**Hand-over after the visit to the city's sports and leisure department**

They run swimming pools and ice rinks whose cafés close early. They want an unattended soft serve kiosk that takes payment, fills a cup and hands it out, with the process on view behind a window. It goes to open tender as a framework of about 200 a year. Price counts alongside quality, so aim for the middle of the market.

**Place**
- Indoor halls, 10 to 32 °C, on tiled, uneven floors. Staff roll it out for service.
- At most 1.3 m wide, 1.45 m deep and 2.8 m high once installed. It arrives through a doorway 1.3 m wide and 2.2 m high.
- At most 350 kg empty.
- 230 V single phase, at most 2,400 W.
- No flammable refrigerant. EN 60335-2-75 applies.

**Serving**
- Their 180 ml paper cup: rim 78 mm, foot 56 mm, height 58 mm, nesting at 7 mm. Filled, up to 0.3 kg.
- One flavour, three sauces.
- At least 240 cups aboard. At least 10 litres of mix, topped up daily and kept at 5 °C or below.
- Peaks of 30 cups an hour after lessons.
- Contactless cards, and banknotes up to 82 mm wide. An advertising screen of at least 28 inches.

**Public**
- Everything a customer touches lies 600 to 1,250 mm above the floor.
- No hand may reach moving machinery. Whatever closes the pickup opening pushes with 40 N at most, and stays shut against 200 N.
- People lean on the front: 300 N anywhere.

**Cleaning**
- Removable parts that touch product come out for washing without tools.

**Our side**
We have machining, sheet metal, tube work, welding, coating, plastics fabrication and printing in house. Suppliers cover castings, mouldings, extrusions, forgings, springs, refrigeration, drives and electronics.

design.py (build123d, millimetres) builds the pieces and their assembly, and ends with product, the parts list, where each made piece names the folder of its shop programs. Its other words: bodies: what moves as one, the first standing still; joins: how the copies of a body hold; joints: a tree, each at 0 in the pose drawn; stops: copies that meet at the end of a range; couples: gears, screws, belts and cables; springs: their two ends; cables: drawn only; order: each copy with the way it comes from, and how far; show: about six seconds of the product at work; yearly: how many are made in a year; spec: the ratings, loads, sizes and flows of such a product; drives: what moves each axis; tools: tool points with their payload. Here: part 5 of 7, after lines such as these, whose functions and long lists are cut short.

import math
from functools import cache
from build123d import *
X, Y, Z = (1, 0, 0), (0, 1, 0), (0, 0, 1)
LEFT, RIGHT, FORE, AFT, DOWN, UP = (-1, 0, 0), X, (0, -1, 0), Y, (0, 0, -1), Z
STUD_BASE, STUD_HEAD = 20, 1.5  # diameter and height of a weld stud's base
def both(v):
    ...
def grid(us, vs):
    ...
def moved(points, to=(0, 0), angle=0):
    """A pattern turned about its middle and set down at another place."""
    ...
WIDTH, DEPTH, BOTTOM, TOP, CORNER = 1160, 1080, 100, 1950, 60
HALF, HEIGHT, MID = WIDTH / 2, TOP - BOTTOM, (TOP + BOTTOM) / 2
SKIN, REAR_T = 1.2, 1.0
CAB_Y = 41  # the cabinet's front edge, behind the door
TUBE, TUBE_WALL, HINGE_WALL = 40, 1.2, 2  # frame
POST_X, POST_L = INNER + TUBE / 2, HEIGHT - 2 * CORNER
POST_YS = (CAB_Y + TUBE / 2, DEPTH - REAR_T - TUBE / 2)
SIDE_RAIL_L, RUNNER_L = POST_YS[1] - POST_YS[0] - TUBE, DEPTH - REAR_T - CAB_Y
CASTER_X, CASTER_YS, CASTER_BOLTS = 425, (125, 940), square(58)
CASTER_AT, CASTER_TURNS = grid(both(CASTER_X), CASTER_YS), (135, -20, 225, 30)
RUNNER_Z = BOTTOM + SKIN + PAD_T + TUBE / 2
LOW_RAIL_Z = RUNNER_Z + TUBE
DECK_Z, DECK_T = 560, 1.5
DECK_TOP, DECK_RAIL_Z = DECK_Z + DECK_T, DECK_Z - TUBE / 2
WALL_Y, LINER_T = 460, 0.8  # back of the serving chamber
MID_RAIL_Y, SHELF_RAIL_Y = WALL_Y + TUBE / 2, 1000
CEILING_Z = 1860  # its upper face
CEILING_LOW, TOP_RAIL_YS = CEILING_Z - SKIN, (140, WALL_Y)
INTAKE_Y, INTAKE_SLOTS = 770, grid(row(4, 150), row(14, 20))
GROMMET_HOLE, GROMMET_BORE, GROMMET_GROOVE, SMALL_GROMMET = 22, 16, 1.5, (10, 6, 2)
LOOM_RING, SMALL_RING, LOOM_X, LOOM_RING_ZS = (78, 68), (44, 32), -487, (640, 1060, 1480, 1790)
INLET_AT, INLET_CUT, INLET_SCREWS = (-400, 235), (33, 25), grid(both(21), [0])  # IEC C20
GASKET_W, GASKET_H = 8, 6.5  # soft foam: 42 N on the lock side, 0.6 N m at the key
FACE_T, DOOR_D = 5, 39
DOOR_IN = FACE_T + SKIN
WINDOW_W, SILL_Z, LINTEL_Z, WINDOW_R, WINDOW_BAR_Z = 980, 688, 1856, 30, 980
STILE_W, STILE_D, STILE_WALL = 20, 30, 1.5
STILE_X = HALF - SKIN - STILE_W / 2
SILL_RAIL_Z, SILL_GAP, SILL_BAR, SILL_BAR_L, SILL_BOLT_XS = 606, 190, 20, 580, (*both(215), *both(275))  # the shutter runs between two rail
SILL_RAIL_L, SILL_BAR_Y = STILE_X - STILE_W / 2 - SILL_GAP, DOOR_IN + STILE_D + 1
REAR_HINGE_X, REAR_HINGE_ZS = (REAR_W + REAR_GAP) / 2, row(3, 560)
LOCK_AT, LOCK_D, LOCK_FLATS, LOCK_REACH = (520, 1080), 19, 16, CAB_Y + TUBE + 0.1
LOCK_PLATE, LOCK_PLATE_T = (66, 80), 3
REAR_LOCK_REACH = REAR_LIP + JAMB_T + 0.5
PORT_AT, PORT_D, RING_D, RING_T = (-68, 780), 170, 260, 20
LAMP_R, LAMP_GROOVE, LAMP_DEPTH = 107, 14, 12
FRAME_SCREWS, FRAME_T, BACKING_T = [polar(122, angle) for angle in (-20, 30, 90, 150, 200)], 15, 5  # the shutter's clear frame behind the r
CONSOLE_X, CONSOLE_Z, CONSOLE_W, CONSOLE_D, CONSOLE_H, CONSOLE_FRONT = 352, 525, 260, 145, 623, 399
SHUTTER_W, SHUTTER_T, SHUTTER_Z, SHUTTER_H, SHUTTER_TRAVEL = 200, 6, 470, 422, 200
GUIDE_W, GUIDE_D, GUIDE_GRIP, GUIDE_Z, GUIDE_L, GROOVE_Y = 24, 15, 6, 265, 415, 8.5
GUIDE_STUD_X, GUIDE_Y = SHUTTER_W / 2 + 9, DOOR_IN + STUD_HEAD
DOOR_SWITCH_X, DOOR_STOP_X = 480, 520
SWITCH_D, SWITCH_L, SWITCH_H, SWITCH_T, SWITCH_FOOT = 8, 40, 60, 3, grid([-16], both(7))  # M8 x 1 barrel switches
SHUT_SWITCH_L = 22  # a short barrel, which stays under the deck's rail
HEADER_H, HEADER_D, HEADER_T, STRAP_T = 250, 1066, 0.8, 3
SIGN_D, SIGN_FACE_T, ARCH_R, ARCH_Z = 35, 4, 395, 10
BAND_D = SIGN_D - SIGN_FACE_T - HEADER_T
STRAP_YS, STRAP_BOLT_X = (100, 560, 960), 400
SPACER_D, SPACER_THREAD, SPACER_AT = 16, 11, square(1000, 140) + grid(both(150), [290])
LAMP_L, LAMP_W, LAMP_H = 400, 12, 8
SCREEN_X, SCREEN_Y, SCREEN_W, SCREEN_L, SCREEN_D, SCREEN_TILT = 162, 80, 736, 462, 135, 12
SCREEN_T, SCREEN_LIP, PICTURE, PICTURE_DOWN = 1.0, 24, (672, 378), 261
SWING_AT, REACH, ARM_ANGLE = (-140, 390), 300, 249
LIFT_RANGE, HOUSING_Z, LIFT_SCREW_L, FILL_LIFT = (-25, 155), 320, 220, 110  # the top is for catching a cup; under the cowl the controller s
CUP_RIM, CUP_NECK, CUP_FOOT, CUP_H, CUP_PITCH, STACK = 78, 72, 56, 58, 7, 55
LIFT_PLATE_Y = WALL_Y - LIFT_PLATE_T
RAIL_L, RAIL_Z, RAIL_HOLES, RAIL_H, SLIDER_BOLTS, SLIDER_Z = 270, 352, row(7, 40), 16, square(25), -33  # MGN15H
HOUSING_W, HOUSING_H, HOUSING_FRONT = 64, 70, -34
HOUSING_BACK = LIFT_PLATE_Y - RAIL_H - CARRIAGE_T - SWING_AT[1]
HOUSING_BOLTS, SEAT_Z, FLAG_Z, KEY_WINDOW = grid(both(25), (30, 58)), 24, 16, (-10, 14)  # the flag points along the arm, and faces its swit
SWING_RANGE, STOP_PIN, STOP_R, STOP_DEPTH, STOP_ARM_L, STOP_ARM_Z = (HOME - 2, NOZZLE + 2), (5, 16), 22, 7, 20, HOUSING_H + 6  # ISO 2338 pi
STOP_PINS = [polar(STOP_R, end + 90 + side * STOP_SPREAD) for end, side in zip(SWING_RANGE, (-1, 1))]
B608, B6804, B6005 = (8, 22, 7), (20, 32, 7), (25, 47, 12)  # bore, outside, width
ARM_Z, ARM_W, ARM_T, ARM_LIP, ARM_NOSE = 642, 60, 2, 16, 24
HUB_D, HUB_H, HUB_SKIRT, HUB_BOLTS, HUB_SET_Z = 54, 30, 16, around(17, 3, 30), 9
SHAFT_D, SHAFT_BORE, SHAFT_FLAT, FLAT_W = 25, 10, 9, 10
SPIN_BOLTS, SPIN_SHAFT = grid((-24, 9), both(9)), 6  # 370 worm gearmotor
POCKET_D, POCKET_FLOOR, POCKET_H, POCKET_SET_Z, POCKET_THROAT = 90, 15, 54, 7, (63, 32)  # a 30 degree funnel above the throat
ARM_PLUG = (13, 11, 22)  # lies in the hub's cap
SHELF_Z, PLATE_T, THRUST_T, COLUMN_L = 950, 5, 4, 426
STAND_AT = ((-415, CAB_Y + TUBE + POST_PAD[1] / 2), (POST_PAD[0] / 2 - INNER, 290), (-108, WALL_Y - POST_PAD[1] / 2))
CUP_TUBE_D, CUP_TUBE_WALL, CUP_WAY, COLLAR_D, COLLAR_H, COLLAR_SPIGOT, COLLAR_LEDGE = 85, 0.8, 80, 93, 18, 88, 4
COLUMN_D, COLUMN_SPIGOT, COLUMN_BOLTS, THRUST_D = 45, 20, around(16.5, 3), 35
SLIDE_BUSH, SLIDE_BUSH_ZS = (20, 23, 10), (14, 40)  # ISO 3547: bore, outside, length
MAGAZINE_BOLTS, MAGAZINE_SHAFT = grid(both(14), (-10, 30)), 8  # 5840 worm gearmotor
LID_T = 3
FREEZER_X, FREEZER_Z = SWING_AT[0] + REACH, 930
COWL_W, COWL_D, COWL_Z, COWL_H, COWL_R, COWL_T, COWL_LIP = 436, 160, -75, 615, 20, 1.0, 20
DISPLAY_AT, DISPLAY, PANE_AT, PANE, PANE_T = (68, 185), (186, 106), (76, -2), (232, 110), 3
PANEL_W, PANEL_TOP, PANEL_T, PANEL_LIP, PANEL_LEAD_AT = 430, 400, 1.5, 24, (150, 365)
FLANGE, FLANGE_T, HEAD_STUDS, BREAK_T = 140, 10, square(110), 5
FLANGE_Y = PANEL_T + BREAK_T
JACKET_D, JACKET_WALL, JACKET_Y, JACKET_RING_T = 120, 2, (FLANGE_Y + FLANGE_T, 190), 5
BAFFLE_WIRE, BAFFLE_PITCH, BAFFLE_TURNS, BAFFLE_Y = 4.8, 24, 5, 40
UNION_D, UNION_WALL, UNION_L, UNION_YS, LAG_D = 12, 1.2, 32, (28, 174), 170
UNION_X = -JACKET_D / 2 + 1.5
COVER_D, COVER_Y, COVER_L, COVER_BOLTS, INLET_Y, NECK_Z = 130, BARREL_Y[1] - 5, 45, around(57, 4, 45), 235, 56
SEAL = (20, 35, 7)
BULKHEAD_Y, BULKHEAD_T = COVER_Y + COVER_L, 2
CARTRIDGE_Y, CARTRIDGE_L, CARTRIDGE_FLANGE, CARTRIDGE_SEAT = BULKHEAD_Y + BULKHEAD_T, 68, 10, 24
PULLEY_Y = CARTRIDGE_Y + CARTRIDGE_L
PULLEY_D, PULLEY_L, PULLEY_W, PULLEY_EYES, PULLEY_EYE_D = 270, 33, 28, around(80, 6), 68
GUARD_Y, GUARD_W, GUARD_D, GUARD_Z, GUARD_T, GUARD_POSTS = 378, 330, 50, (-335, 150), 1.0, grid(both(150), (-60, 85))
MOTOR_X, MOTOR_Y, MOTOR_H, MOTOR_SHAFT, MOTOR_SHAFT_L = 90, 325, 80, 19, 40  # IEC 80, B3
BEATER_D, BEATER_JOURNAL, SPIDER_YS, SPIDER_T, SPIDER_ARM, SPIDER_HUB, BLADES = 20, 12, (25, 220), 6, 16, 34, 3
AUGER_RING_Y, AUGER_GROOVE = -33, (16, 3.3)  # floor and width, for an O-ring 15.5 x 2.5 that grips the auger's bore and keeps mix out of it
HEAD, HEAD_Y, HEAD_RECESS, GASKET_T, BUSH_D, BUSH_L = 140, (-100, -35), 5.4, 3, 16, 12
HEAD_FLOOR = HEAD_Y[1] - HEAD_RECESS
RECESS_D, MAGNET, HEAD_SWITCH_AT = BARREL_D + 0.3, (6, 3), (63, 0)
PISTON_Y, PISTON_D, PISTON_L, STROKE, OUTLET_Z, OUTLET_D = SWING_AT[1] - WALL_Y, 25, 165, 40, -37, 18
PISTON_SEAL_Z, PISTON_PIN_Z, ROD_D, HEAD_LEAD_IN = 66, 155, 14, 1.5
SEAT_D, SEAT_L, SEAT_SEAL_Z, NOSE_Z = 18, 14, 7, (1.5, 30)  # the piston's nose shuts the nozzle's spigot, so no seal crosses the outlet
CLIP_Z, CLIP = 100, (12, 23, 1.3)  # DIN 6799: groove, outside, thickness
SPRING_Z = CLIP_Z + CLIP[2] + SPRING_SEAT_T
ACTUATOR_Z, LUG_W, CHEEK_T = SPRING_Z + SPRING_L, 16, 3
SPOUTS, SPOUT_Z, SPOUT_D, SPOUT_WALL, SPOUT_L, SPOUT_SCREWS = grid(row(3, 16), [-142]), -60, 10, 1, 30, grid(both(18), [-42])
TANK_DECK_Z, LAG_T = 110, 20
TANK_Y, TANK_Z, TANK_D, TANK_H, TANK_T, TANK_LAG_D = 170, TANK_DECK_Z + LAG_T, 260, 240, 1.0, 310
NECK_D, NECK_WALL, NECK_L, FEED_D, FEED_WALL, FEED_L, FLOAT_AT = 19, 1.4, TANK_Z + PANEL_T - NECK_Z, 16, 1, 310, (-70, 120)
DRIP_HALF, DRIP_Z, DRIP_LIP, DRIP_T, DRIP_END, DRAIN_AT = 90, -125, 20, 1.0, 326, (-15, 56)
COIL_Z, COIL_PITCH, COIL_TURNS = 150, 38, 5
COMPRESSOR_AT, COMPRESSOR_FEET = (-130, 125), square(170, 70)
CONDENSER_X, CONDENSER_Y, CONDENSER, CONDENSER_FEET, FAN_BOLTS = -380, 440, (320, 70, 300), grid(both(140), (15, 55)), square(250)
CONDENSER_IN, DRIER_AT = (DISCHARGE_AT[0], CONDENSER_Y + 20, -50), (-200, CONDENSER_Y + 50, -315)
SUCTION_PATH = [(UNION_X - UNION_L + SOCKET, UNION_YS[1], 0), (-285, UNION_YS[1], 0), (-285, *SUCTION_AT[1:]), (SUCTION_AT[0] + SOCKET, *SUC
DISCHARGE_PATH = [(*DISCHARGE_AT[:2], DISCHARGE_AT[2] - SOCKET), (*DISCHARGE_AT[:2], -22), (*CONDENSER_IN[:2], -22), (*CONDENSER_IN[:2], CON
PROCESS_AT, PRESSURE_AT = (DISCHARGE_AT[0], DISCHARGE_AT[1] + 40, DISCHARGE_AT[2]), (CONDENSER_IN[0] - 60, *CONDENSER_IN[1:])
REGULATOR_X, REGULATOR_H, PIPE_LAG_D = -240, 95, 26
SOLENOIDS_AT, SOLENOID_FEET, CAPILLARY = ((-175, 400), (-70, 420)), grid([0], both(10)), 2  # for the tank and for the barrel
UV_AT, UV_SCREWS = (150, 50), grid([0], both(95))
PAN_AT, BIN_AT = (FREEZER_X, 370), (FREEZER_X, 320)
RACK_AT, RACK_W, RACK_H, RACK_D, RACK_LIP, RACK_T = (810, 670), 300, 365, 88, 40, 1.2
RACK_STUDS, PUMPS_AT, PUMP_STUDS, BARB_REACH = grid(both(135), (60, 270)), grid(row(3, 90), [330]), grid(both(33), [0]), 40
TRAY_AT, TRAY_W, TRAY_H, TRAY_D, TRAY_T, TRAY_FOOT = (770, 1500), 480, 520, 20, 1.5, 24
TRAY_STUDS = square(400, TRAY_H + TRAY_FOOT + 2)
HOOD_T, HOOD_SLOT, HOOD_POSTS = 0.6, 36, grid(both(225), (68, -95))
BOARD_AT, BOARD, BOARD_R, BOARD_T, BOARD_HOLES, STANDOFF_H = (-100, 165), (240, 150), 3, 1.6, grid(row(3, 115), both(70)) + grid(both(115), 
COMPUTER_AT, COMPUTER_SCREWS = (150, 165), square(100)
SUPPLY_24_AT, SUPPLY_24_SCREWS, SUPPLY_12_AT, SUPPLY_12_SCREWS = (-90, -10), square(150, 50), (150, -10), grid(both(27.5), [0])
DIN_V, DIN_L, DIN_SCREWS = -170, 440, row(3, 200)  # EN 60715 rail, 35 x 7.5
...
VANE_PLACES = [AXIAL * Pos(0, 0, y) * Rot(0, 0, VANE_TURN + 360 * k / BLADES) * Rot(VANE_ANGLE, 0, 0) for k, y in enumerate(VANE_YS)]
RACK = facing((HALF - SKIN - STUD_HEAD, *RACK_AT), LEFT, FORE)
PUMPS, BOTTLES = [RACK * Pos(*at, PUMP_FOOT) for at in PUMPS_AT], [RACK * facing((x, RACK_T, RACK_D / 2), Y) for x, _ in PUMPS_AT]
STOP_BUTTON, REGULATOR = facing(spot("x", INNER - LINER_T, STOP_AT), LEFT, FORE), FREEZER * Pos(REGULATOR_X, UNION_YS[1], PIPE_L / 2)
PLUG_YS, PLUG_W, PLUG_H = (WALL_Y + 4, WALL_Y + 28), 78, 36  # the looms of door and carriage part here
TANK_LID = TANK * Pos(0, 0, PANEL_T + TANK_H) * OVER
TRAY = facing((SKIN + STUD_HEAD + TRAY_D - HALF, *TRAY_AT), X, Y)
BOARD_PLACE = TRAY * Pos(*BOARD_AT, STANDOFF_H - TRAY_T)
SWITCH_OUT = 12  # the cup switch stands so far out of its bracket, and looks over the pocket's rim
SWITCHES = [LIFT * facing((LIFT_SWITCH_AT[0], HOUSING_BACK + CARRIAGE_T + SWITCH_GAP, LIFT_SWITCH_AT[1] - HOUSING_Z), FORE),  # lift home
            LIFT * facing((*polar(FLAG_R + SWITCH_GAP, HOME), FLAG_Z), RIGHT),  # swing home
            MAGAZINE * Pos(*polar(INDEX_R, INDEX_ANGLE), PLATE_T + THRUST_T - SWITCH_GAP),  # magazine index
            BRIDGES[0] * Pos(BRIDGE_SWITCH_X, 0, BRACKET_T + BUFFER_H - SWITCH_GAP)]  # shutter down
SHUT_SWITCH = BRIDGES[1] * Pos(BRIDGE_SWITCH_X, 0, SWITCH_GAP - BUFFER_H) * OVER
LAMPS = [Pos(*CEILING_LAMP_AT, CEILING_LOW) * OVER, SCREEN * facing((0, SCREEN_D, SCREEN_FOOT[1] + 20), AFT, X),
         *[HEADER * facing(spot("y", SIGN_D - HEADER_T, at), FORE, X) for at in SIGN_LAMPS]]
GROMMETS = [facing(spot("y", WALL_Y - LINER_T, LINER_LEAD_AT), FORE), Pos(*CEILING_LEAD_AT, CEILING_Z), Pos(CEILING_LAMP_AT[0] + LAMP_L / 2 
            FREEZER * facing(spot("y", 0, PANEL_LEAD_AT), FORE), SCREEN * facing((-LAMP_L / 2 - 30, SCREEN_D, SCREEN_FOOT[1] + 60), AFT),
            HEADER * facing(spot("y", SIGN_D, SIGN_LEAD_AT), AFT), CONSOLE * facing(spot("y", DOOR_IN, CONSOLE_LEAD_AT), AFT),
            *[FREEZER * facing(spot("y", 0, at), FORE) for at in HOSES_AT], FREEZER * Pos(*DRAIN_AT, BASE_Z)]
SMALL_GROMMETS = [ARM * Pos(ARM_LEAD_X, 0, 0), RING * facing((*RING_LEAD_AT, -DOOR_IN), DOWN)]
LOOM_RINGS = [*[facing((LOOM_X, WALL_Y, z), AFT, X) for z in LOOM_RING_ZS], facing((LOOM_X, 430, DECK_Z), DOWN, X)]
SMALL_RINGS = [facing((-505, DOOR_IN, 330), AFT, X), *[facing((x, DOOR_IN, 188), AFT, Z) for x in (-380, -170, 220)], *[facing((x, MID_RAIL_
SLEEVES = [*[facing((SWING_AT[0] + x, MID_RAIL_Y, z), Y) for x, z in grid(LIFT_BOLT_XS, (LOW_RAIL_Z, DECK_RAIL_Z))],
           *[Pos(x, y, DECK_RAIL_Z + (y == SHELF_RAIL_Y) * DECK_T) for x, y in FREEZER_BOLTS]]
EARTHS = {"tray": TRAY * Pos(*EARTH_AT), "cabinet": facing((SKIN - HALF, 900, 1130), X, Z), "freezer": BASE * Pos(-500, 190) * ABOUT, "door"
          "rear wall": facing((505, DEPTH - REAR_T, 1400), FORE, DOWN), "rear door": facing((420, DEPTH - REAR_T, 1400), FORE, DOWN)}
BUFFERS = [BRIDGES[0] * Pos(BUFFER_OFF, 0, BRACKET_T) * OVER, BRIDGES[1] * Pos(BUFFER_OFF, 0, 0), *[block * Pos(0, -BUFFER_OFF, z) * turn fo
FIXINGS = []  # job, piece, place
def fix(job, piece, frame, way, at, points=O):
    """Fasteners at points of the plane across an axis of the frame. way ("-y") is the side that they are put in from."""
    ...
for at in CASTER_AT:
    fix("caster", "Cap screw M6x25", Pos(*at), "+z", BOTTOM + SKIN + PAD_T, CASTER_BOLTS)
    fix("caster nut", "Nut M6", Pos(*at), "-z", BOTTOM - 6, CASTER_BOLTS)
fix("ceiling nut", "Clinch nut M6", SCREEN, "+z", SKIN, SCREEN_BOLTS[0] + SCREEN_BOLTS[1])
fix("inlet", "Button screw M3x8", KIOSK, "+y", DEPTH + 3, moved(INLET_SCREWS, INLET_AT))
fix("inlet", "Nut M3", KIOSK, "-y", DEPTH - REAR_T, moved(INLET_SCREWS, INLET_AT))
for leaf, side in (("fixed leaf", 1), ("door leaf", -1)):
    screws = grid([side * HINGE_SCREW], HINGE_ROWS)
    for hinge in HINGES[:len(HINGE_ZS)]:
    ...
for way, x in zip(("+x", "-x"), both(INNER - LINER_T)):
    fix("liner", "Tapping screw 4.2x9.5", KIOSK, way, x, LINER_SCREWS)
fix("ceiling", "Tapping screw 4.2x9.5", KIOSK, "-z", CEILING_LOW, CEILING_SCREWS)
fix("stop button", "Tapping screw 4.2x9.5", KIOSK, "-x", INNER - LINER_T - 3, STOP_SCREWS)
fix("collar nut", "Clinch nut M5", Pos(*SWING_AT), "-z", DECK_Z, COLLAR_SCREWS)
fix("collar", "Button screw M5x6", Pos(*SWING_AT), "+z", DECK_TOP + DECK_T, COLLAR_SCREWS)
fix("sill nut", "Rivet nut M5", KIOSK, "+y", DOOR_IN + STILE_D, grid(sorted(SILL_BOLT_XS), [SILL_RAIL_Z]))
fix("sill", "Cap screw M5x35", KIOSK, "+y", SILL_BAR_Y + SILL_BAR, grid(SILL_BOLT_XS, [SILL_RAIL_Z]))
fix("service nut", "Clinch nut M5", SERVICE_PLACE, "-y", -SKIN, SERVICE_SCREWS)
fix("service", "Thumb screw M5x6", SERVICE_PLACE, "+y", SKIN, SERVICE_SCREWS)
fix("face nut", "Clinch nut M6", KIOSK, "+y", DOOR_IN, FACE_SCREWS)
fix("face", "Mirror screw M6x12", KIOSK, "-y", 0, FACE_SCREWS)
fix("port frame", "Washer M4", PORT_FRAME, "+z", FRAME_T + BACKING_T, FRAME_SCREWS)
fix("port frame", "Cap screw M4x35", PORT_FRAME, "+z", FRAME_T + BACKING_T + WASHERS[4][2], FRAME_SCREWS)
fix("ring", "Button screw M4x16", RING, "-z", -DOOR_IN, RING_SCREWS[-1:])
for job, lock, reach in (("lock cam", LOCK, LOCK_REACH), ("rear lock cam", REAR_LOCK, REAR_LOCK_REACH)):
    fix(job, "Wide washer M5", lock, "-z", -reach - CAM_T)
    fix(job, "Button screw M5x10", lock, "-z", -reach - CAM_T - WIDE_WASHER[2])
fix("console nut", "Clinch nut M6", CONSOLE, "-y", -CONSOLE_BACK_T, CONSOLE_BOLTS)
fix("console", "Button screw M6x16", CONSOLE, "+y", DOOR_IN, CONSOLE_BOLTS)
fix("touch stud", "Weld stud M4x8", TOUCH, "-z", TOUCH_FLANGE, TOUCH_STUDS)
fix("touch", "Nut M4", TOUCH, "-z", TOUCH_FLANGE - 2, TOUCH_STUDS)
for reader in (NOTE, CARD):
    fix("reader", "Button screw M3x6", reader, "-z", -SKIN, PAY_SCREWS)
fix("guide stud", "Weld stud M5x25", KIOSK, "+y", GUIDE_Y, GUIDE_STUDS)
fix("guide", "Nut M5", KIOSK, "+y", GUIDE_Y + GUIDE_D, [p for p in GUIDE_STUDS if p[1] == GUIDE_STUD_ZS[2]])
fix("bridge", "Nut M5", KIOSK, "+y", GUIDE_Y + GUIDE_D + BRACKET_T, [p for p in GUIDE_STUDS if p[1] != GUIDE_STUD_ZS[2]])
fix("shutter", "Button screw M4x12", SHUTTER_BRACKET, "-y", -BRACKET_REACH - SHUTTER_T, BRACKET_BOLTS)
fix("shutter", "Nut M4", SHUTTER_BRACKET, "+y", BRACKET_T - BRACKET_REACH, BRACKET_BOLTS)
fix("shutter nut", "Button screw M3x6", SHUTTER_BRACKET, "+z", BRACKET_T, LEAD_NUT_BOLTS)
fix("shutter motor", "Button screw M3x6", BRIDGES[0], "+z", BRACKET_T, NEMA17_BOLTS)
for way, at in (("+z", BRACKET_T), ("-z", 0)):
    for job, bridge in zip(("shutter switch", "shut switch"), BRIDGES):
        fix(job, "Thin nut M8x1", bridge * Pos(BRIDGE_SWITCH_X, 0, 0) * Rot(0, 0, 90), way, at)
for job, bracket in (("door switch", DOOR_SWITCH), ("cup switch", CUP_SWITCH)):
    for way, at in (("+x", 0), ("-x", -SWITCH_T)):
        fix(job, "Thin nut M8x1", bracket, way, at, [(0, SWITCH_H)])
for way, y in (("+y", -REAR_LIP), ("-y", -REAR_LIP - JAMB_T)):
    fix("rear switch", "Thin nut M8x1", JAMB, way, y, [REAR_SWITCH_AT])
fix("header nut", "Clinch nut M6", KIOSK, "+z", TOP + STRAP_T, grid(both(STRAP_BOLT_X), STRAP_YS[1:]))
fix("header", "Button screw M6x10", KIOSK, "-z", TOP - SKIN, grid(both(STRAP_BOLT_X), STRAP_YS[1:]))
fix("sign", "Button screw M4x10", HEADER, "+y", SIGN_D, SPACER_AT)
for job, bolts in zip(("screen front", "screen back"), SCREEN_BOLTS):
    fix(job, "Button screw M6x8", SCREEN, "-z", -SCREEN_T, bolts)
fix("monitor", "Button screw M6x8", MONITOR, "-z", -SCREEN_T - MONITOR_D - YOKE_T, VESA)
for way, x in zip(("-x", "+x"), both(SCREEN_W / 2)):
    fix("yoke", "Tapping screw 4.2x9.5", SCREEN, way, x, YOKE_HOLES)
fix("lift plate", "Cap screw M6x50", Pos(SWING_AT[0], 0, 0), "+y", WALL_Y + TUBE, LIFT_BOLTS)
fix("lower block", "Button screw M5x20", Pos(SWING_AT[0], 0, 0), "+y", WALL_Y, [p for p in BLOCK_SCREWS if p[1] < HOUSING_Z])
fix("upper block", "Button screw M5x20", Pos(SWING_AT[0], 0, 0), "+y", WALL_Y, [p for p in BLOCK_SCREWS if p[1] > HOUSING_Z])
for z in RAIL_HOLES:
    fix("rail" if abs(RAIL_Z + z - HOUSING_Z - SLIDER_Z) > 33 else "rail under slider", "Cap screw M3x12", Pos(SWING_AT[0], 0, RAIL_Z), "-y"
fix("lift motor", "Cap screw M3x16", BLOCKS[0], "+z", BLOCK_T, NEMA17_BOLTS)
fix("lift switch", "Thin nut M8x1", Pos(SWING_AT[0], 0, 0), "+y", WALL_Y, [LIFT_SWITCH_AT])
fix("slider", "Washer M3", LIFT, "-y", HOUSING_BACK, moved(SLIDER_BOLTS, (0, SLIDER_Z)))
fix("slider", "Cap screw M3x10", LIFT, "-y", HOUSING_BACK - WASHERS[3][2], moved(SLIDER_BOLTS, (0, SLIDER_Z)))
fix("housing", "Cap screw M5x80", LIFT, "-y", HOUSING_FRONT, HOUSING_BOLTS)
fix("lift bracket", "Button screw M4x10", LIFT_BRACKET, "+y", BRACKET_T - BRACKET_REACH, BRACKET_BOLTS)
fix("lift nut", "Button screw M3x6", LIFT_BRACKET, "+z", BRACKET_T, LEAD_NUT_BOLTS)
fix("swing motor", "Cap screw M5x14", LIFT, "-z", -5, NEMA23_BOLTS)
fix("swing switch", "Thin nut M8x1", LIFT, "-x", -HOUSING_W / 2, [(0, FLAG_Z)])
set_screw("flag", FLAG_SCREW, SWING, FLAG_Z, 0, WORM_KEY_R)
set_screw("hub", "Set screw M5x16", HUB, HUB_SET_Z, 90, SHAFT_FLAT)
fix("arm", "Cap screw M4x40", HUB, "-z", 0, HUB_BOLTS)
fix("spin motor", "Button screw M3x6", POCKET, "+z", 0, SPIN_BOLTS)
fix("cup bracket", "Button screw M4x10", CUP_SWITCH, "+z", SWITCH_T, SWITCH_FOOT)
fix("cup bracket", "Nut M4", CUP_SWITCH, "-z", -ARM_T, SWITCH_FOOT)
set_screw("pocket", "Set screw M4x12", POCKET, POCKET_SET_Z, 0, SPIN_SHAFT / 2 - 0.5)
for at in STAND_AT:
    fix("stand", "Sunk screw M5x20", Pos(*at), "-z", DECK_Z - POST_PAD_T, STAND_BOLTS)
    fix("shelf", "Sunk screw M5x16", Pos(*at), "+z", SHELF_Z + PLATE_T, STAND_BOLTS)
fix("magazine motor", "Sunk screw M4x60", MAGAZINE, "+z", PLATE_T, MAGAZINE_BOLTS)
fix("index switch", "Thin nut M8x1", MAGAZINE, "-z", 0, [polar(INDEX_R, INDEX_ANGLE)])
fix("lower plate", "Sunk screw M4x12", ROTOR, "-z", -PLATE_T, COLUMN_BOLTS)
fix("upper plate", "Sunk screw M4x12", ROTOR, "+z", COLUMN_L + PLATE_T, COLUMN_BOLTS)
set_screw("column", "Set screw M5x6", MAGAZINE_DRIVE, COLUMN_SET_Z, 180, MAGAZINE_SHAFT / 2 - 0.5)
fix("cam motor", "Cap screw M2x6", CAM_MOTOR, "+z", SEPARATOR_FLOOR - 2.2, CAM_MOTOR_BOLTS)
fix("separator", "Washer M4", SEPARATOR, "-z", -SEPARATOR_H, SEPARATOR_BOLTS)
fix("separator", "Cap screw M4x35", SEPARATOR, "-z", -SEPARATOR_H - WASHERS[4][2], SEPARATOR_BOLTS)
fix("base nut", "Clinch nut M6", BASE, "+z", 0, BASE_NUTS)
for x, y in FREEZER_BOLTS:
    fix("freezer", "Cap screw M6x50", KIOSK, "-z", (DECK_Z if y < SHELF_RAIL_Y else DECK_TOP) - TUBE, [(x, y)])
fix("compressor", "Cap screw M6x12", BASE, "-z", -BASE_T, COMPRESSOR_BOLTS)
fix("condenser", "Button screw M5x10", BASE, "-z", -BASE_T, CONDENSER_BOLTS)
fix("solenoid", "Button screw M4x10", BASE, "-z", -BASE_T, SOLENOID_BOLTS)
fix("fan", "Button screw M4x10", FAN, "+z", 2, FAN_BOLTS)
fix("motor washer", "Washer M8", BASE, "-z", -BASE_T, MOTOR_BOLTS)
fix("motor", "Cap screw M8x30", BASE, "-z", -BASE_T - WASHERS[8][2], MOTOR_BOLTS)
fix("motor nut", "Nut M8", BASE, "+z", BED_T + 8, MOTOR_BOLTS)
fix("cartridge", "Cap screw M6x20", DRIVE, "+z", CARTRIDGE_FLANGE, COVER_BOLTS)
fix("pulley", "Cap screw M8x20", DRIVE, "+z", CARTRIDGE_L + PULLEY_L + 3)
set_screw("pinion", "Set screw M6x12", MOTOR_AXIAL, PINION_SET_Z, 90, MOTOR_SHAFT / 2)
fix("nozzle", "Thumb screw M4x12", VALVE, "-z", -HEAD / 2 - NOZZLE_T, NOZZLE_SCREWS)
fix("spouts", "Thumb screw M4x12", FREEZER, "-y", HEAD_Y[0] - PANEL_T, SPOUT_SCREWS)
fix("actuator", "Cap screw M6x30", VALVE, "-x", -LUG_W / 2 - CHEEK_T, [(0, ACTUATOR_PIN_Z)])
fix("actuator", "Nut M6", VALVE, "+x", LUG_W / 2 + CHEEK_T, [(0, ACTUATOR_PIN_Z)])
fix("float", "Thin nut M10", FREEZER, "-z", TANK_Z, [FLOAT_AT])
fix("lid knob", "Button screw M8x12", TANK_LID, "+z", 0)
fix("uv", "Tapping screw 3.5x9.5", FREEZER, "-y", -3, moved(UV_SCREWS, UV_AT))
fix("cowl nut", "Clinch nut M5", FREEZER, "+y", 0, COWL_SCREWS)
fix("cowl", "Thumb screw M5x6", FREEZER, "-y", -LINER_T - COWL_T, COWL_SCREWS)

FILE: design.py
fix("guard stud", "Weld stud M6x12", FREEZER, "+y", CARTRIDGE_Y + STUD_HEAD, GUARD_POSTS)
fix("guard", "Button screw M6x8", FREEZER, "+y", GUARD_Y, GUARD_POSTS)
fix("tray stud", "Weld stud M6x12", TRAY, "+z", -TRAY_D, TRAY_STUDS)
fix("tray", "Nut M6", TRAY, "+z", TRAY_T - TRAY_D, TRAY_STUDS)
for host, earth in EARTHS.items():
    fix(f"{host} earth stud", "Weld stud M6x12", earth, "+z", STUD_HEAD)
    for piece, high in (("Lock washer M6", 0), ("Ring lug M6", LOCK_WASHER_T), ("Nut M6", LOCK_WASHER_T + LUG_T)):
        fix(f"{host} earth", piece, earth, "+z", STUD_HEAD + high)
fix("standoff", f"Standoff M3x{STANDOFF_H}", TRAY, "+z", -TRAY_T, moved(BOARD_HOLES, BOARD_AT))
fix("board", "Button screw M3x6", BOARD_PLACE, "+z", BOARD_T, BOARD_HOLES)
fix("cases", "Button screw M4x6", TRAY, "-z", -TRAY_T, TRAY_SCREWS_4)
fix("cases", "Button screw M3x6", TRAY, "-z", -TRAY_T, moved(SUPPLY_12_SCREWS, SUPPLY_12_AT))
fix("din rail", "Tapping screw 4.2x9.5", TRAY, "+z", 1, grid(DIN_SCREWS, [DIN_V]))
fix("hood stud", "Weld stud M6x12", TRAY, "+z", STUD_HEAD, HOOD_POSTS)
fix("hood", "Button screw M6x8", TRAY, "+z", HOOD_Z, HOOD_POSTS)
fix("rack stud", "Weld stud M6x12", RACK, "+z", 0, RACK_STUDS)
fix("rack", "Nut M6", RACK, "+z", RACK_T, RACK_STUDS)
for pump in PUMPS:
    fix("pump stud", "Weld stud M4x8", pump, "+z", 0, PUMP_STUDS)
    fix("pump", "Nut M4", pump, "+z", 3, PUMP_STUDS)


def fasteners(piece):
    return [place * make_fastener(piece) for _, name, place in FIXINGS if name == piece]


def copies(piece, places):
    return [place * piece for place in places]


if __name__ == "__main__":
    assembly = Compound(children=[
        Pos(0, CAB_Y, BOTTOM) * make_floor(),  # Floor-1
        *copies(make_caster_pad(), [Pos(*at, BOTTOM + SKIN) for at in CASTER_AT]),  # Caster pad
        *copies(make_runner(), [Pos(x, CAB_Y + RUNNER_L / 2, RUNNER_Z) for x in both(CASTER_X)]),  # Runner
        *copies(make_cross_rail(), [Pos(0, y, z) for y, z in (*grid(POST_YS, [LOW_RAIL_Z]), (POST_YS[0], DECK_RAIL_Z), *grid(TOP_RAIL_YS, [CEILING_Z + TUBE / 2]))]),  # Cross rail
        *copies(make_drilled_rail(), [Pos(0, MID_RAIL_Y, LOW_RAIL_Z), Pos(0, MID_RAIL_Y, DECK_RAIL_Z), Pos(0, SHELF_RAIL_Y, DECK_RAIL_Z + DECK_T)]),  # Drilled rail
        *copies(make_rail_sleeve(), SLEEVES),  # Rail sleeve
        Pos(-POST_X, POST_YS[0], MID) * make_hinge_post(),  # Hinge post-1
        *copies(make_post(), [Pos(x, y, MID) for x, y in grid(both(POST_X), POST_YS)[1:]]),  # Post
        *copies(make_side_rail(), [Pos(x, sum(POST_YS) / 2, z) for x, z in grid(both(POST_X), (DECK_RAIL_Z, TOP - CORNER - TUBE / 2))]),  # Side rail
        *copies(make_bearer(), [Pos(FREEZER_X + x, (MID_RAIL_Y + SHELF_RAIL_Y) / 2, DECK_RAIL_Z + DECK_T) for x in (COMPRESSOR_AT[0], MOTOR_X)]),  # Bearer
        *copies(make_post_pad(), [Pos(*at, DECK_Z) * OVER for at in STAND_AT]),  # Post pad
        Pos(0, CAB_Y, DECK_Z) * make_deck(),  # Deck-1
        Pos(*SWING_AT, DECK_TOP) * make_collar_plate(),  # Collar plate-1
        Pos(*SWING_AT, DECK_TOP + DECK_T) * make_deck_collar(),  # Deck collar-1
        Pos(0, WALL_Y, DECK_TOP) * make_liner(),  # Liner-1
        Pos(0, CAB_Y, CEILING_LOW) * make_ceiling(),  # Ceiling-1
        Pos(0, CAB_Y, MID) * OVER * make_hinge_side(),  # Hinge side-1
        Pos(0, CAB_Y, MID) * make_lock_side(),  # Lock side-1
        Pos(0, CAB_Y, TOP) * make_roof(),  # Roof-1
        Pos(0, DEPTH, MID) * make_rear_wall(),  # Rear wall-1
        JAMB * make_rear_jamb(),  # Rear jamb-1
        *copies(make_hinge_pad(), [Pos(HINGE_PAD_X, DEPTH - REAR_T, MID + z) for z in REAR_HINGE_ZS]),  # Hinge pad
        Pos(0, DEPTH, MID) * make_rear_door(),  # Rear door-1
        *copies(make_switch_bracket(), [DOOR_SWITCH, CUP_SWITCH]),  # Switch bracket
        *copies(make_caster_plate(), [Pos(*at, BOTTOM) for at in CASTER_AT]),  # Caster plate
        *copies(make_caster_body(), CASTERS),  # Caster body
        *copies(make_caster_wheel(), CASTERS),  # Caster wheel
        *copies(make_caster_foot(), CASTERS),  # Caster foot
        *copies(make_caster_dial(), CASTERS),  # Caster dial
        Pos(0, INTAKE_Y, BOTTOM + SKIN) * make_slab(620, 300, 3, 10),  # Dust filter-1
        Pos(*spot("y", DEPTH, INLET_AT)) * make_mains_inlet(),  # Mains inlet-1
        *copies(make_slab(GASKET_W, POST_L, GASKET_H), [facing((x, CAB_Y, MID), FORE, X) for x in both(STILE_X - 1)]),  # Door gasket
        *copies(make_hinge_leaf(1), HINGES),  # Fixed leaf
        *copies(make_hinge_leaf(-1), HINGES),  # Door leaf
        Pos(0, FACE_T, MID) * make_door_panel(),  # Door panel-1
        Pos(0, 0, MID) * make_door_face(),  # Door face-1
        Pos(0, DOOR_IN, MID) * OVER * make_hinge_rim(),  # Hinge rim-1
        Pos(0, DOOR_IN, MID) * make_lock_rim(),  # Lock rim-1
        *copies(make_end_rim(), [Pos(0, DOOR_IN, z) for z in (BOTTOM, TOP - SKIN)]),  # End rim
        *copies(make_reveal(), [Pos(0, (DOOR_IN + DOOR_D) / 2, LINTEL_Z) * turn for turn in (KIOSK, ABOUT)]),  # Reveal
        Pos(-STILE_X, DOOR_IN + STILE_D / 2, MID) * make_hinge_stile(),  # Hinge stile-1
        Pos(STILE_X, DOOR_IN + STILE_D / 2, MID) * make_lock_stile(),  # Lock stile-1
        Pos(*spot("y", DOOR_IN, LOCK_AT)) * make_lock_plate(),  # Lock plate-1
        *copies(make_sill_rail(), [Pos(0, DOOR_IN + STILE_D / 2, SILL_RAIL_Z) * turn * Pos(SILL_GAP + SILL_RAIL_L / 2, 0, 0) for turn in (OVER, KIOSK)]),  # Sill rail
        Pos(0, SILL_BAR_Y + SILL_BAR / 2, SILL_RAIL_Z) * make_sill_bar(),  # Sill bar-1
        Pos(0, DOOR_IN + STILE_D / 2, WINDOW_BAR_Z) * make_window_bar(),  # Window bar-1
        SERVICE_PLACE * make_service_cover(),  # Service cover-1
        LOCK * make_lock_body(LOCK_REACH),  # Lock body-1
        LOCK * make_lock_plug(LOCK_REACH),  # Lock plug-1
        REAR_LOCK * make_lock_body(REAR_LOCK_REACH),  # Rear lock body-1
        REAR_LOCK * make_lock_plug(REAR_LOCK_REACH),  # Rear lock plug-1
        *copies(make_lock_nut(), [LOCK * Pos(0, 0, -DOOR_IN - LOCK_PLATE_T) * OVER, REAR_LOCK * Pos(0, 0, -REAR_T) * OVER]),  # Lock nut
        *copies(make_lock_cam(), [LOCK * Pos(0, 0, -LOCK_REACH), REAR_LOCK * Pos(0, 0, -REAR_LOCK_REACH)]),  # Lock cam
        RING * make_port_ring(),  # Port ring-1
        RING * Pos(0, 0, LAMP_DEPTH - 3) * make_ring(2 * LAMP_R + 10, 2 * LAMP_R - 10, 3),  # Ring lamp-1
        PORT_FRAME * make_port_frame(),  # Port frame-1
        PORT_FRAME * Pos(0, 0, FRAME_T) * make_port_backing(),  # Port backing-1
        SHUTTER * make_shutter(),  # Shutter-1
        *copies(make_shutter_guide(), [Pos(PORT_AT[0], GUIDE_Y, GUIDE_Z + GUIDE_L / 2) * turn * Pos(GUIDE_X, 0, 0) for turn in (KIOSK, OVER)]),  # Shutter guide
        *copies(make_shutter_bridge(), BRIDGES),  # Shutter bridge
        *copies(make_nut_bracket(), [SHUTTER_BRACKET, LIFT_BRACKET]),  # Nut bracket
        BRIDGES[0] * make_screw_stepper(),  # Shutter motor-1
        BRIDGES[0] * make_lead_screw(SHUTTER_TRAVEL + 30),  # Shutter screw-1
        SHUTTER_BRACKET * make_lead_nut(),  # Shutter nut-1
        *copies(make_buffer(), BUFFERS),  # Buffer
        *copies(make_buffer(25, CAB_Y - DOOR_IN), [facing((DOOR_STOP_X, DOOR_IN, z), FORE) for z in (DECK_RAIL_Z, LOW_RAIL_Z)]),  # Door stop
        CONSOLE * make_console_shell(),  # Console shell-1
        *copies(make_console_cheek(), [CONSOLE * Pos(x, 0, 0) for x in both((CONSOLE_W - SKIN) / 2)]),  # Console cheek
        CONSOLE * make_console_back(),  # Console back-1
        TOUCH * make_touch_screen(),  # Touch screen-1
        NOTE * make_note_reader(),  # Note reader-1
        NOTE * make_cash_box(),  # Cash box-1
        CARD * make_card_reader(),  # Card reader-1
        *copies(make_header_side(), [HEADER * Pos(0, SIGN_D, 0) * turn for turn in (KIOSK, OVER)]),  # Header side
        HEADER * Pos(0, SIGN_D, HEADER_H / 2) * make_header_top(),  # Header top-1
        HEADER * Pos(0, HEADER_D, 0) * make_header_rear(),  # Header rear-1
        *copies(make_header_strap(), [Pos(0, y, TOP) for y in STRAP_YS]),  # Header strap
        HEADER * Pos(0, SIGN_D, 0) * make_sign_back(),  # Sign back-1
        *copies(make_sign_band(), [HEADER * Pos(0, SIGN_FACE_T + BAND_D / 2, 0) * turn for turn in (KIOSK, ABOUT)]),  # Sign band
        HEADER * facing((0, SIGN_FACE_T + BAND_D / 2, ARCH_Z), FORE, X) * make_sign_arch(),  # Sign arch-1
        HEADER * make_sign_face(),  # Sign face-1
        *copies(make_sign_spacer(), [HEADER * facing(spot("y", SIGN_D - HEADER_T, at), FORE) for at in SPACER_AT]),  # Sign spacer
        *copies(make_slab(LAMP_L, LAMP_W, LAMP_H), LAMPS),  # Light bar
        *copies(make_grommet(), GROMMETS),  # Grommet

        *copies(make_grommet(*SMALL_GROMMET), SMALL_GROMMETS),  # Small grommet
        *copies(make_loom_ring(*LOOM_RING), LOOM_RINGS),  # Loom ring
        *copies(make_loom_ring(*SMALL_RING), SMALL_RINGS),  # Small loom ring
        Pos(LOOM_X - 1, sum(PLUG_YS) / 2, DECK_Z - TUBE - PLUG_H) * make_slab(PLUG_W, PLUG_YS[1] - PLUG_YS[0], PLUG_H, 2),  # Loom plug-1
        SCREEN * make_screen_bezel(),  # Screen bezel-1
        SCREEN * make_screen_back(),  # Screen back-1
        *copies(make_screen_cheek(), [SCREEN * Pos(x, 0, 0) for x in both((SCREEN_W - SCREEN_T) / 2)]),  # Screen cheek
        MONITOR * make_screen_yoke(),  # Screen yoke-1
        MONITOR * make_monitor(),  # Monitor-1
        Pos(SWING_AT[0], LIFT_PLATE_Y, HOUSING_Z) * make_lift_plate(),  # Lift plate-1
        *copies(make_lift_block(), BLOCKS),  # Lift block
        Pos(SWING_AT[0], LIFT_PLATE_Y, RAIL_Z) * make_lift_rail(),  # Lift rail-1
        Pos(SWING_AT[0], LIFT_PLATE_Y, HOUSING_Z + SLIDER_Z) * make_lift_slider(),  # Lift slider-1
        BLOCKS[0] * make_screw_stepper(),  # Lift motor-1
        BLOCKS[0] * make_lead_screw(LIFT_SCREW_L),  # Lift screw-1
        LIFT_BRACKET * make_lead_nut(),  # Lift nut-1
        BLOCKS[1] * make_bearing_ring(B608, False),  # Screw bearing outer-1
        BLOCKS[1] * make_bearing_ring(B608, True),  # Screw bearing inner-1
        LIFT * Pos(0, HOUSING_BACK, 0) * make_carriage(),  # Carriage-1
        LIFT * make_swing_housing(),  # Swing housing-1
        *copies(make_bearing_ring(B6804, False), [LIFT * Pos(0, 0, z) for z in (SEAT_Z, HOUSING_H - B6804[2])]),  # Swing bearing outer
        *copies(make_bearing_ring(B6804, True), [LIFT * Pos(0, 0, z) for z in (SEAT_Z, HOUSING_H - B6804[2])]),  # Swing bearing inner
        LIFT * make_swing_stator(),  # Swing stator-1
        SWING * make_swing_rotor(),  # Swing rotor-1
        SWING * make_swing_shaft(),  # Swing shaft-1
        SWING * make_swing_collar(),  # Swing collar-1
        SWING * Pos(0, 0, SEAT_Z + B6804[2]) * make_swing_spacer(),  # Swing spacer-1
        *copies(make_pin(*STOP_PIN), [LIFT * Pos(*at, HOUSING_H - STOP_DEPTH) for at in STOP_PINS]),  # Stop pin
        SWING * facing((0, SHAFT_BORE / 2 + 1, STOP_ARM_Z), Y) * make_pin(STOP_PIN[0], STOP_ARM_L),  # Stop finger-1
        HUB * Pos(0, 0, HUB_H - 1) * make_slab(*ARM_PLUG, 1),  # Arm plug-1
        HUB * make_arm_hub(),  # Arm hub-1
        ARM * make_arm(),  # Arm-1
        ARM * make_hub_cap(),  # Hub cap-1
        POCKET * Pos(0, 0, -ARM_T) * make_spin_motor(),  # Spin motor-1
        POCKET * make_flatted_shaft(SPIN_SHAFT, -ARM_T - 15, POCKET_FLOOR - 2, 2),  # Spin shaft-1
        POCKET * make_cup_pocket(),  # Cup pocket-1
        POCKET * Pos(0, 0, POCKET_FLOOR) * make_cup(),  # Cup-1
        *copies(make_barrel_switch(), SWITCHES),  # Proximity switch
        CUP_SWITCH * facing((SWITCH_OUT, 0, SWITCH_H), X) * make_barrel_switch(),  # Cup switch-1
        *copies(make_door_switch(), DOOR_SWITCHES),  # Door switch
        SHUT_SWITCH * make_barrel_switch(SHUT_SWITCH_L),  # Shut switch-1
        *copies(make_stand_post(), [Pos(*at, DECK_TOP) for at in STAND_AT]),  # Stand post
        SHELF * make_magazine_shelf(),  # Magazine shelf-1
        MAGAZINE_DRIVE * make_steady_block(),  # Steady block-1
        *copies(make_ring(SLIDE_BUSH[1] + 0.04, SLIDE_BUSH[0], SLIDE_BUSH[2]), [MAGAZINE_DRIVE * Pos(0, 0, z) for z in SLIDE_BUSH_ZS]),  # Slide bush
        MAGAZINE_DRIVE * make_magazine_motor(),  # Magazine motor-1
        MAGAZINE_DRIVE * ABOUT * make_flatted_shaft(MAGAZINE_SHAFT, -22, 15, 3),  # Magazine shaft-1
        SHELF * Pos(0, 0, PLATE_T) * make_ring(THRUST_D, COLUMN_SPIGOT + 0.1, 1),  # Thrust washer-1
        SHELF * Pos(0, 0, PLATE_T + 1) * make_ring(THRUST_D, COLUMN_SPIGOT, THRUST_T - 1),  # Thrust cage-1
        *copies(make_magazine_plate(), [ROTOR * Rot(180, 0, 0), ROTOR * Pos(0, 0, COLUMN_L)]),  # Magazine plate
        ROTOR * make_column(),  # Column-1
        *copies(make_tube_collar(), CUP_TUBES + [tube * Pos(0, 0, COLUMN_L) * OVER for tube in CUP_TUBES]),  # Tube collar
        *copies(make_cup_tube(), [tube * Pos(0, 0, COLLAR_LEDGE) for tube in CUP_TUBES]),  # Cup tube
        *copies(make_cup(STACK), [tube * Pos(0, 0, -PLATE_T - THRUST_T) for tube in CUP_TUBES[1:]]),  # Cup stack
        ROTOR * Pos(0, 0, COLUMN_L + PLATE_T) * make_magazine_lid(),  # Magazine lid-1
        ROTOR * Pos(0, 0, COLUMN_L + PLATE_T + LID_T) * make_knob(True),  # Lid knob-1
        SEPARATOR * make_separator_base(),  # Separator base-1
        SEPARATOR * make_separator_lid(),  # Separator lid-1
        SEPARATOR * make_ring_gear(),  # Ring gear-1
        CAM_PLACES[0] * make_leading_cam(),  # Leading cam-1
        *copies(make_separator_cam(), CAM_PLACES[1:]),  # Separator cam
        CAM_MOTOR * make_cam_motor(),  # Cam motor-1
        CAM_MOTOR * make_flatted_shaft(4, -10, 12, 1.5),  # Cam shaft-1
        BASE * make_freezer_base(),  # Freezer base-1
        BASE * Pos(MOTOR_X, MOTOR_Y) * make_motor_bed(),  # Motor bed-1
        FREEZER * make_freezer_front(),  # Freezer front-1
        FREEZER * Pos(0, BULKHEAD_Y, 0) * make_bulkhead(),  # Bulkhead-1
        FREEZER * Pos(0, 0, TANK_DECK_Z) * make_tank_deck(),  # Tank deck-1
        FREEZER * Pos(0, 0, DRIP_Z) * make_drip_tray(),  # Drip tray-1
        *copies(make_actuator_cheek(), [FREEZER * Pos(x, 0, 0) for x in both((LUG_W + CHEEK_T) / 2)]),  # Actuator cheek
        AXIAL * make_barrel(),  # Barrel-1
        AXIAL * Pos(0, 0, PANEL_T) * make_thermal_break(),  # Thermal break-1
        AXIAL * Pos(0, 0, FLANGE_Y) * make_barrel_flange(),  # Barrel flange-1
        AXIAL * Pos(0, 0, BAFFLE_Y) * make_baffle(),  # Baffle-1
        AXIAL * make_jacket(),  # Jacket-1
        AXIAL * Pos(0, 0, JACKET_Y[1]) * make_jacket_ring(),  # Jacket ring-1
        *copies(make_union(), [FREEZER * facing((UNION_X, y, 0), LEFT) for y in UNION_YS]),  # Union
        FREEZER * facing((UNION_X - UNION_L, UNION_YS[0], 0), RIGHT) * make_union_plug(),  # Union plug-1
        AXIAL * Pos(0, 0, COVER_Y) * make_barrel_cover(),  # Barrel cover-1
        *copies(make_barrel_lagging(), [AXIAL, AXIAL * ABOUT]),  # Barrel lagging
        AXIAL * Pos(0, 0, COVER_Y + COVER_FLOOR) * make_ring(SEAL[1], SEAL[0], SEAL[2]),  # Shaft seal-1
        FREEZER * facing((COVER_D / 2, INLET_Y, 0), X) * make_probe(),  # Barrel probe-1
        DRIVE * make_bearing_cartridge(),  # Bearing cartridge-1
        *copies(make_bearing_ring(B6005, False), [DRIVE * Pos(0, 0, z) for z in (CARTRIDGE_SEAT, CARTRIDGE_L - B6005[2])]),  # Drive bearing outer
        *copies(make_bearing_ring(B6005, True), [DRIVE * Pos(0, 0, z) for z in (CARTRIDGE_SEAT, CARTRIDGE_L - B6005[2])]),  # Drive bearing inner
        DRIVE * Pos(0, 0, CARTRIDGE_SEAT + B6005[2]) * make_drive_spacer(),  # Drive spacer-1
        DRIVE * make_drive_shaft(),  # Drive shaft-1
        DRIVE * Pos(0, 0, KEY_Z) * make_key(),  # Key-1
        AXIAL * Pos(0, 0, PULLEY_Y) * make_beater_pulley(),  # Beater pulley-1
        AXIAL * Pos(0, 0, PULLEY_Y + PULLEY_L) * make_ring(32, 8.4, 3),  # End washer-1
        MOTOR * make_beater_stator(),  # Beater motor-1
        MOTOR_AXIAL * make_beater_rotor(),  # Beater rotor-1
        MOTOR_AXIAL * make_motor_pulley(),  # Motor pulley-1
        FREEZER * make_belt(),  # Belt-1
        *copies(make_guard_post(), [*[AXIAL * Pos(x, -z, CARTRIDGE_Y + STUD_HEAD) for x, z in GUARD_POSTS], *[TRAY * Pos(*at, STUD_HEAD) for at in HOOD_POSTS]]),  # Guard post
        FREEZER * Pos(0, GUARD_Y, 0) * make_belt_guard(),  # Belt guard-1
        AXIAL * make_beater_shaft(),  # Beater shaft-1
        *copies(make_spider(), [AXIAL * Pos(0, 0, y) for y in SPIDER_YS]),  # Spider
        AXIAL * make_auger(),  # Auger-1
        AXIAL * Pos(0, 0, AUGER_RING_Y) * make_o_ring(15.5, 2.5),  # Auger seal-1
        *copies(make_blade_bar(), BAR_PLACES),  # Blade bar
        *copies(make_pusher_vane(), VANE_PLACES),  # Pusher vane
        *copies(make_scraper_blade(), BLADE_PLACES),  # Scraper blade
        FREEZER * make_head(),  # Head-1
        FREEZER * facing(spot("y", HEAD_Y[1], HEAD_SWITCH_AT), FORE) * make_pin(*MAGNET),  # Head magnet-1
        FREEZER * facing(spot("y", 0, HEAD_SWITCH_AT), FORE, X) * make_slab(14, 28, 30, 2),  # Head switch-1
        AXIAL * Pos(0, 0, HEAD_FLOOR) * make_head_gasket(),  # Head gasket-1
        AXIAL * Pos(0, 0, HEAD_FLOOR - BUSH_L) * make_beater_bush(),  # Beater bush-1
        *copies(make_head_stud(), [AXIAL * Pos(*at) for at in HEAD_STUDS]),  # Head stud
        *copies(make_knob(False), [*[AXIAL * Pos(*at, HEAD_Y[0]) * OVER for at in HEAD_STUDS], TANK_LID * Pos(0, 0, -TANK_T) * OVER]),  # Hand nut
        VALVE * Pos(0, 0, -HEAD / 2) * make_piston(),  # Piston-1
        *copies(make_o_ring(20, 2.5), [VALVE * Pos(0, 0, z - HEAD / 2) for z in (SEAT_SEAL_Z, PISTON_SEAL_Z)]),  # Valve seal
        VALVE * Pos(0, 0, SEAT_SEAL_Z - HEAD / 2) * make_o_ring(14, 2),  # Nose seal-1
        VALVE * Pos(0, 0, -HEAD / 2) * make_nozzle(),  # Nozzle-1
        VALVE * make_actuator_case(),  # Actuator case-1
        VALVE * make_actuator_rod(),  # Actuator rod-1
        VALVE * Pos(0, 0, CLIP_Z) * make_e_clip(),  # Rod clip-1
        VALVE * Pos(0, 0, CLIP_Z + CLIP[2]) * make_spring_seat(),  # Spring seat-1
        VALVE * Pos(0, 0, SPRING_Z) * make_valve_spring(),  # Valve spring-1
        VALVE * facing((0.1 - PISTON_D / 2, 0, PISTON_PIN_Z - HEAD / 2), LEFT) * make_release_pin(),  # Release pin-1
        FREEZER * make_spout_bracket(),  # Spout bracket-1
        *copies(make_spout(), [*[FREEZER * Pos(*at, SPOUT_Z - 12) for at in SPOUTS], FREEZER * Pos(*DRAIN_AT, DRIP_Z + DRIP_T - SPOUT_L)]),  # Spout
        FREEZER * Pos(0, INLET_Y, NECK_Z) * make_tank_neck(),  # Tank neck-1
        TANK * make_tank_bottom(),  # Tank bottom-1
        TANK * Pos(0, 0, PANEL_T) * make_tank_shell(),  # Tank shell-1
        FREEZER * Pos(0, TANK_Y, COIL_Z) * ABOUT * make_tank_coil(),  # Tank coil-1
        TANK * Pos(0, 0, -LAG_T) * make_tank_lagging(),  # Tank lagging-1
        *copies(make_tank_pad(), [TANK * Pos(0, 0, -LAG_T / 2) * turn for turn in (KIOSK, OVER)]),  # Tank pad
        TANK * Pos(0, 0, PANEL_T + TANK_H + TANK_T) * make_ring(TANK_D, 70, LAG_T),  # Lid lagging-1
        TANK_LID * make_tank_lid(),  # Tank lid-1
        FREEZER * Pos(0, INLET_Y, NECK_Z) * make_feed_tube(),  # Feed tube-1
        FREEZER * Pos(*FLOAT_AT, TANK_Z + PANEL_T) * make_float_switch(),  # Float switch-1
        BASE * Pos(*COMPRESSOR_AT) * make_compressor(),  # Compressor-1
        BASE * Pos(CONDENSER_X, CONDENSER_Y) * make_condenser(),  # Condenser-1
        BASE * Pos(CONDENSER_X, CONDENSER_Y + CONDENSER[1], CONDENSER[2] / 2) * make_air_duct(),  # Air duct-1
        FAN * make_fan_frame(),  # Fan frame-1
        FAN * make_fan_rotor(),  # Fan rotor-1
        FREEZER * Pos(*DRIER_AT) * make_drier(),  # Drier-1
        *copies(make_solenoid_valve(), [BASE * Pos(*at) for at in SOLENOIDS_AT]),  # Solenoid valve
        FREEZER * Pos(*SUCTION_PATH[0]) * make_suction_pipe(),  # Suction pipe-1
        FREEZER * Pos(*DISCHARGE_PATH[0]) * make_discharge_pipe(),  # Discharge pipe-1
        FREEZER * Pos(*PIPE_LAG_PATH[0]) * make_pipe_lagging(),  # Pipe lagging-1
        FREEZER * Pos(*PROCESS_AT) * make_tailed(11, 50, 72),  # Service valve-1
        FREEZER * Pos(*PRESSURE_AT) * make_tailed(20, 40, 70),  # Pressure switch-1
        REGULATOR * make_tailed(28, 30, REGULATOR_H, 2),  # Tank regulator-1
        RACK * make_sauce_rack(),  # Sauce rack-1
        *copies(make_sauce_pump(), PUMPS),  # Sauce pump
        *copies(make_sauce_bottle(), BOTTLES),  # Sauce bottle
        FREEZER * Pos(*spot("y", 0, UV_AT)) * make_uv_lamp(),  # UV lamp-1
        FREEZER * make_cowl(),  # Cowl-1
        FREEZER * Pos(0, 0, COWL_Z + COWL_H) * make_cowl_top(),  # Cowl top-1
        FREEZER * Pos(*spot("y", COWL_T - COWL_D, PANE_AT)) * make_cowl_pane(),  # Cowl pane-1
        FREEZER * Pos(*spot("y", COWL_T - COWL_D, DISPLAY_AT)) * make_display(),  # Freezer display-1
        Pos(*PAN_AT, DECK_TOP) * make_tub(176, 162, 20, 0.8, 28),  # Drip pan-1
        Pos(*BIN_AT, BOTTOM + SKIN) * make_tub(240, 200, 260, 2),  # Waste bin-1
        TRAY * make_tray(),  # Tray-1
        TRAY * make_tray_hood(),  # Tray hood-1
        BOARD_PLACE * make_controller_board(),  # Controller board-1
        TRAY * Pos(*COMPUTER_AT) * make_case(130, 130, 45, COMPUTER_SCREWS, 4),  # Computer-1
        TRAY * Pos(*SUPPLY_24_AT) * make_case(215, 115, 30, SUPPLY_24_SCREWS, 4),  # Motion supply-1
        TRAY * Pos(*SUPPLY_12_AT) * make_case(129, 97, 30, SUPPLY_12_SCREWS, 3),  # Computer supply-1
        TRAY * Pos(0, DIN_V) * make_din_rail(),  # DIN rail-1
        TRAY * Pos(BREAKER_U, DIN_V) * make_din_module(36, 72),  # Breaker-1
        TRAY * Pos(TERMINALS_U, DIN_V) * make_din_module(80, 48),  # Terminal block-1
        *copies(make_din_module(36), [TRAY * Pos(u, DIN_V) for u in CONTACTOR_US]),  # Contactor
        TRAY * Pos(RELAY_U, DIN_V) * make_din_module(36, 62),  # Current relay-1
        STOP_BUTTON * make_stop_button(),  # Stop button-1
        *fasteners("Button screw M3x6"),  # Button screw M3x6
        *fasteners("Button screw M3x8"),  # Button screw M3x8
        *fasteners("Button screw M4x6"),  # Button screw M4x6
        *fasteners("Button screw M4x10"),  # Button screw M4x10
        *fasteners("Button screw M4x12"),  # Button screw M4x12
        *fasteners("Button screw M4x16"),  # Button screw M4x16
        *fasteners("Button screw M5x6"),  # Button screw M5x6
        *fasteners("Button screw M5x10"),  # Button screw M5x10
        *fasteners("Button screw M5x20"),  # Button screw M5x20
        *fasteners("Button screw M6x8"),  # Button screw M6x8
        *fasteners("Button screw M6x10"),  # Button screw M6x10
        *fasteners("Button screw M6x16"),  # Button screw M6x16
        *fasteners("Button screw M8x12"),  # Button screw M8x12
        *fasteners("Cap screw M2x6"),  # Cap screw M2x6
        *fasteners("Cap screw M3x10"),  # Cap screw M3x10
        *fasteners("Cap screw M3x12"),  # Cap screw M3x12
        *fasteners("Cap screw M3x16"),  # Cap screw M3x16
        *fasteners("Cap screw M4x35"),  # Cap screw M4x35
        *fasteners("Cap screw M4x40"),  # Cap screw M4x40
        *fasteners("Cap screw M5x14"),  # Cap screw M5x14
        *fasteners("Cap screw M5x35"),  # Cap screw M5x35
        *fasteners("Cap screw M5x80"),  # Cap screw M5x80
        *fasteners("Cap screw M6x12"),  # Cap screw M6x12
        *fasteners("Cap screw M6x20"),  # Cap screw M6x20
        *fasteners("Cap screw M6x25"),  # Cap screw M6x25
        *fasteners("Cap screw M6x30"),  # Cap screw M6x30
        *fasteners("Cap screw M6x50"),  # Cap screw M6x50
        *fasteners("Cap screw M8x20"),  # Cap screw M8x20
        *fasteners("Cap screw M8x30"),  # Cap screw M8x30
        *fasteners("Clinch nut M5"),  # Clinch nut M5
        *fasteners("Clinch nut M6"),  # Clinch nut M6
        *fasteners("Lock washer M6"),  # Lock washer M6
        *fasteners("Mirror screw M6x12"),  # Mirror screw M6x12
        *fasteners("Nut M3"),  # Nut M3
        *fasteners("Nut M4"),  # Nut M4
        *fasteners("Nut M5"),  # Nut M5
        *fasteners("Nut M6"),  # Nut M6
        *fasteners("Nut M8"),  # Nut M8
        *fasteners("Ring lug M6"),  # Ring lug M6
        *fasteners("Rivet nut M5"),  # Rivet nut M5
        *fasteners("Set screw M4x12"),  # Set screw M4x12
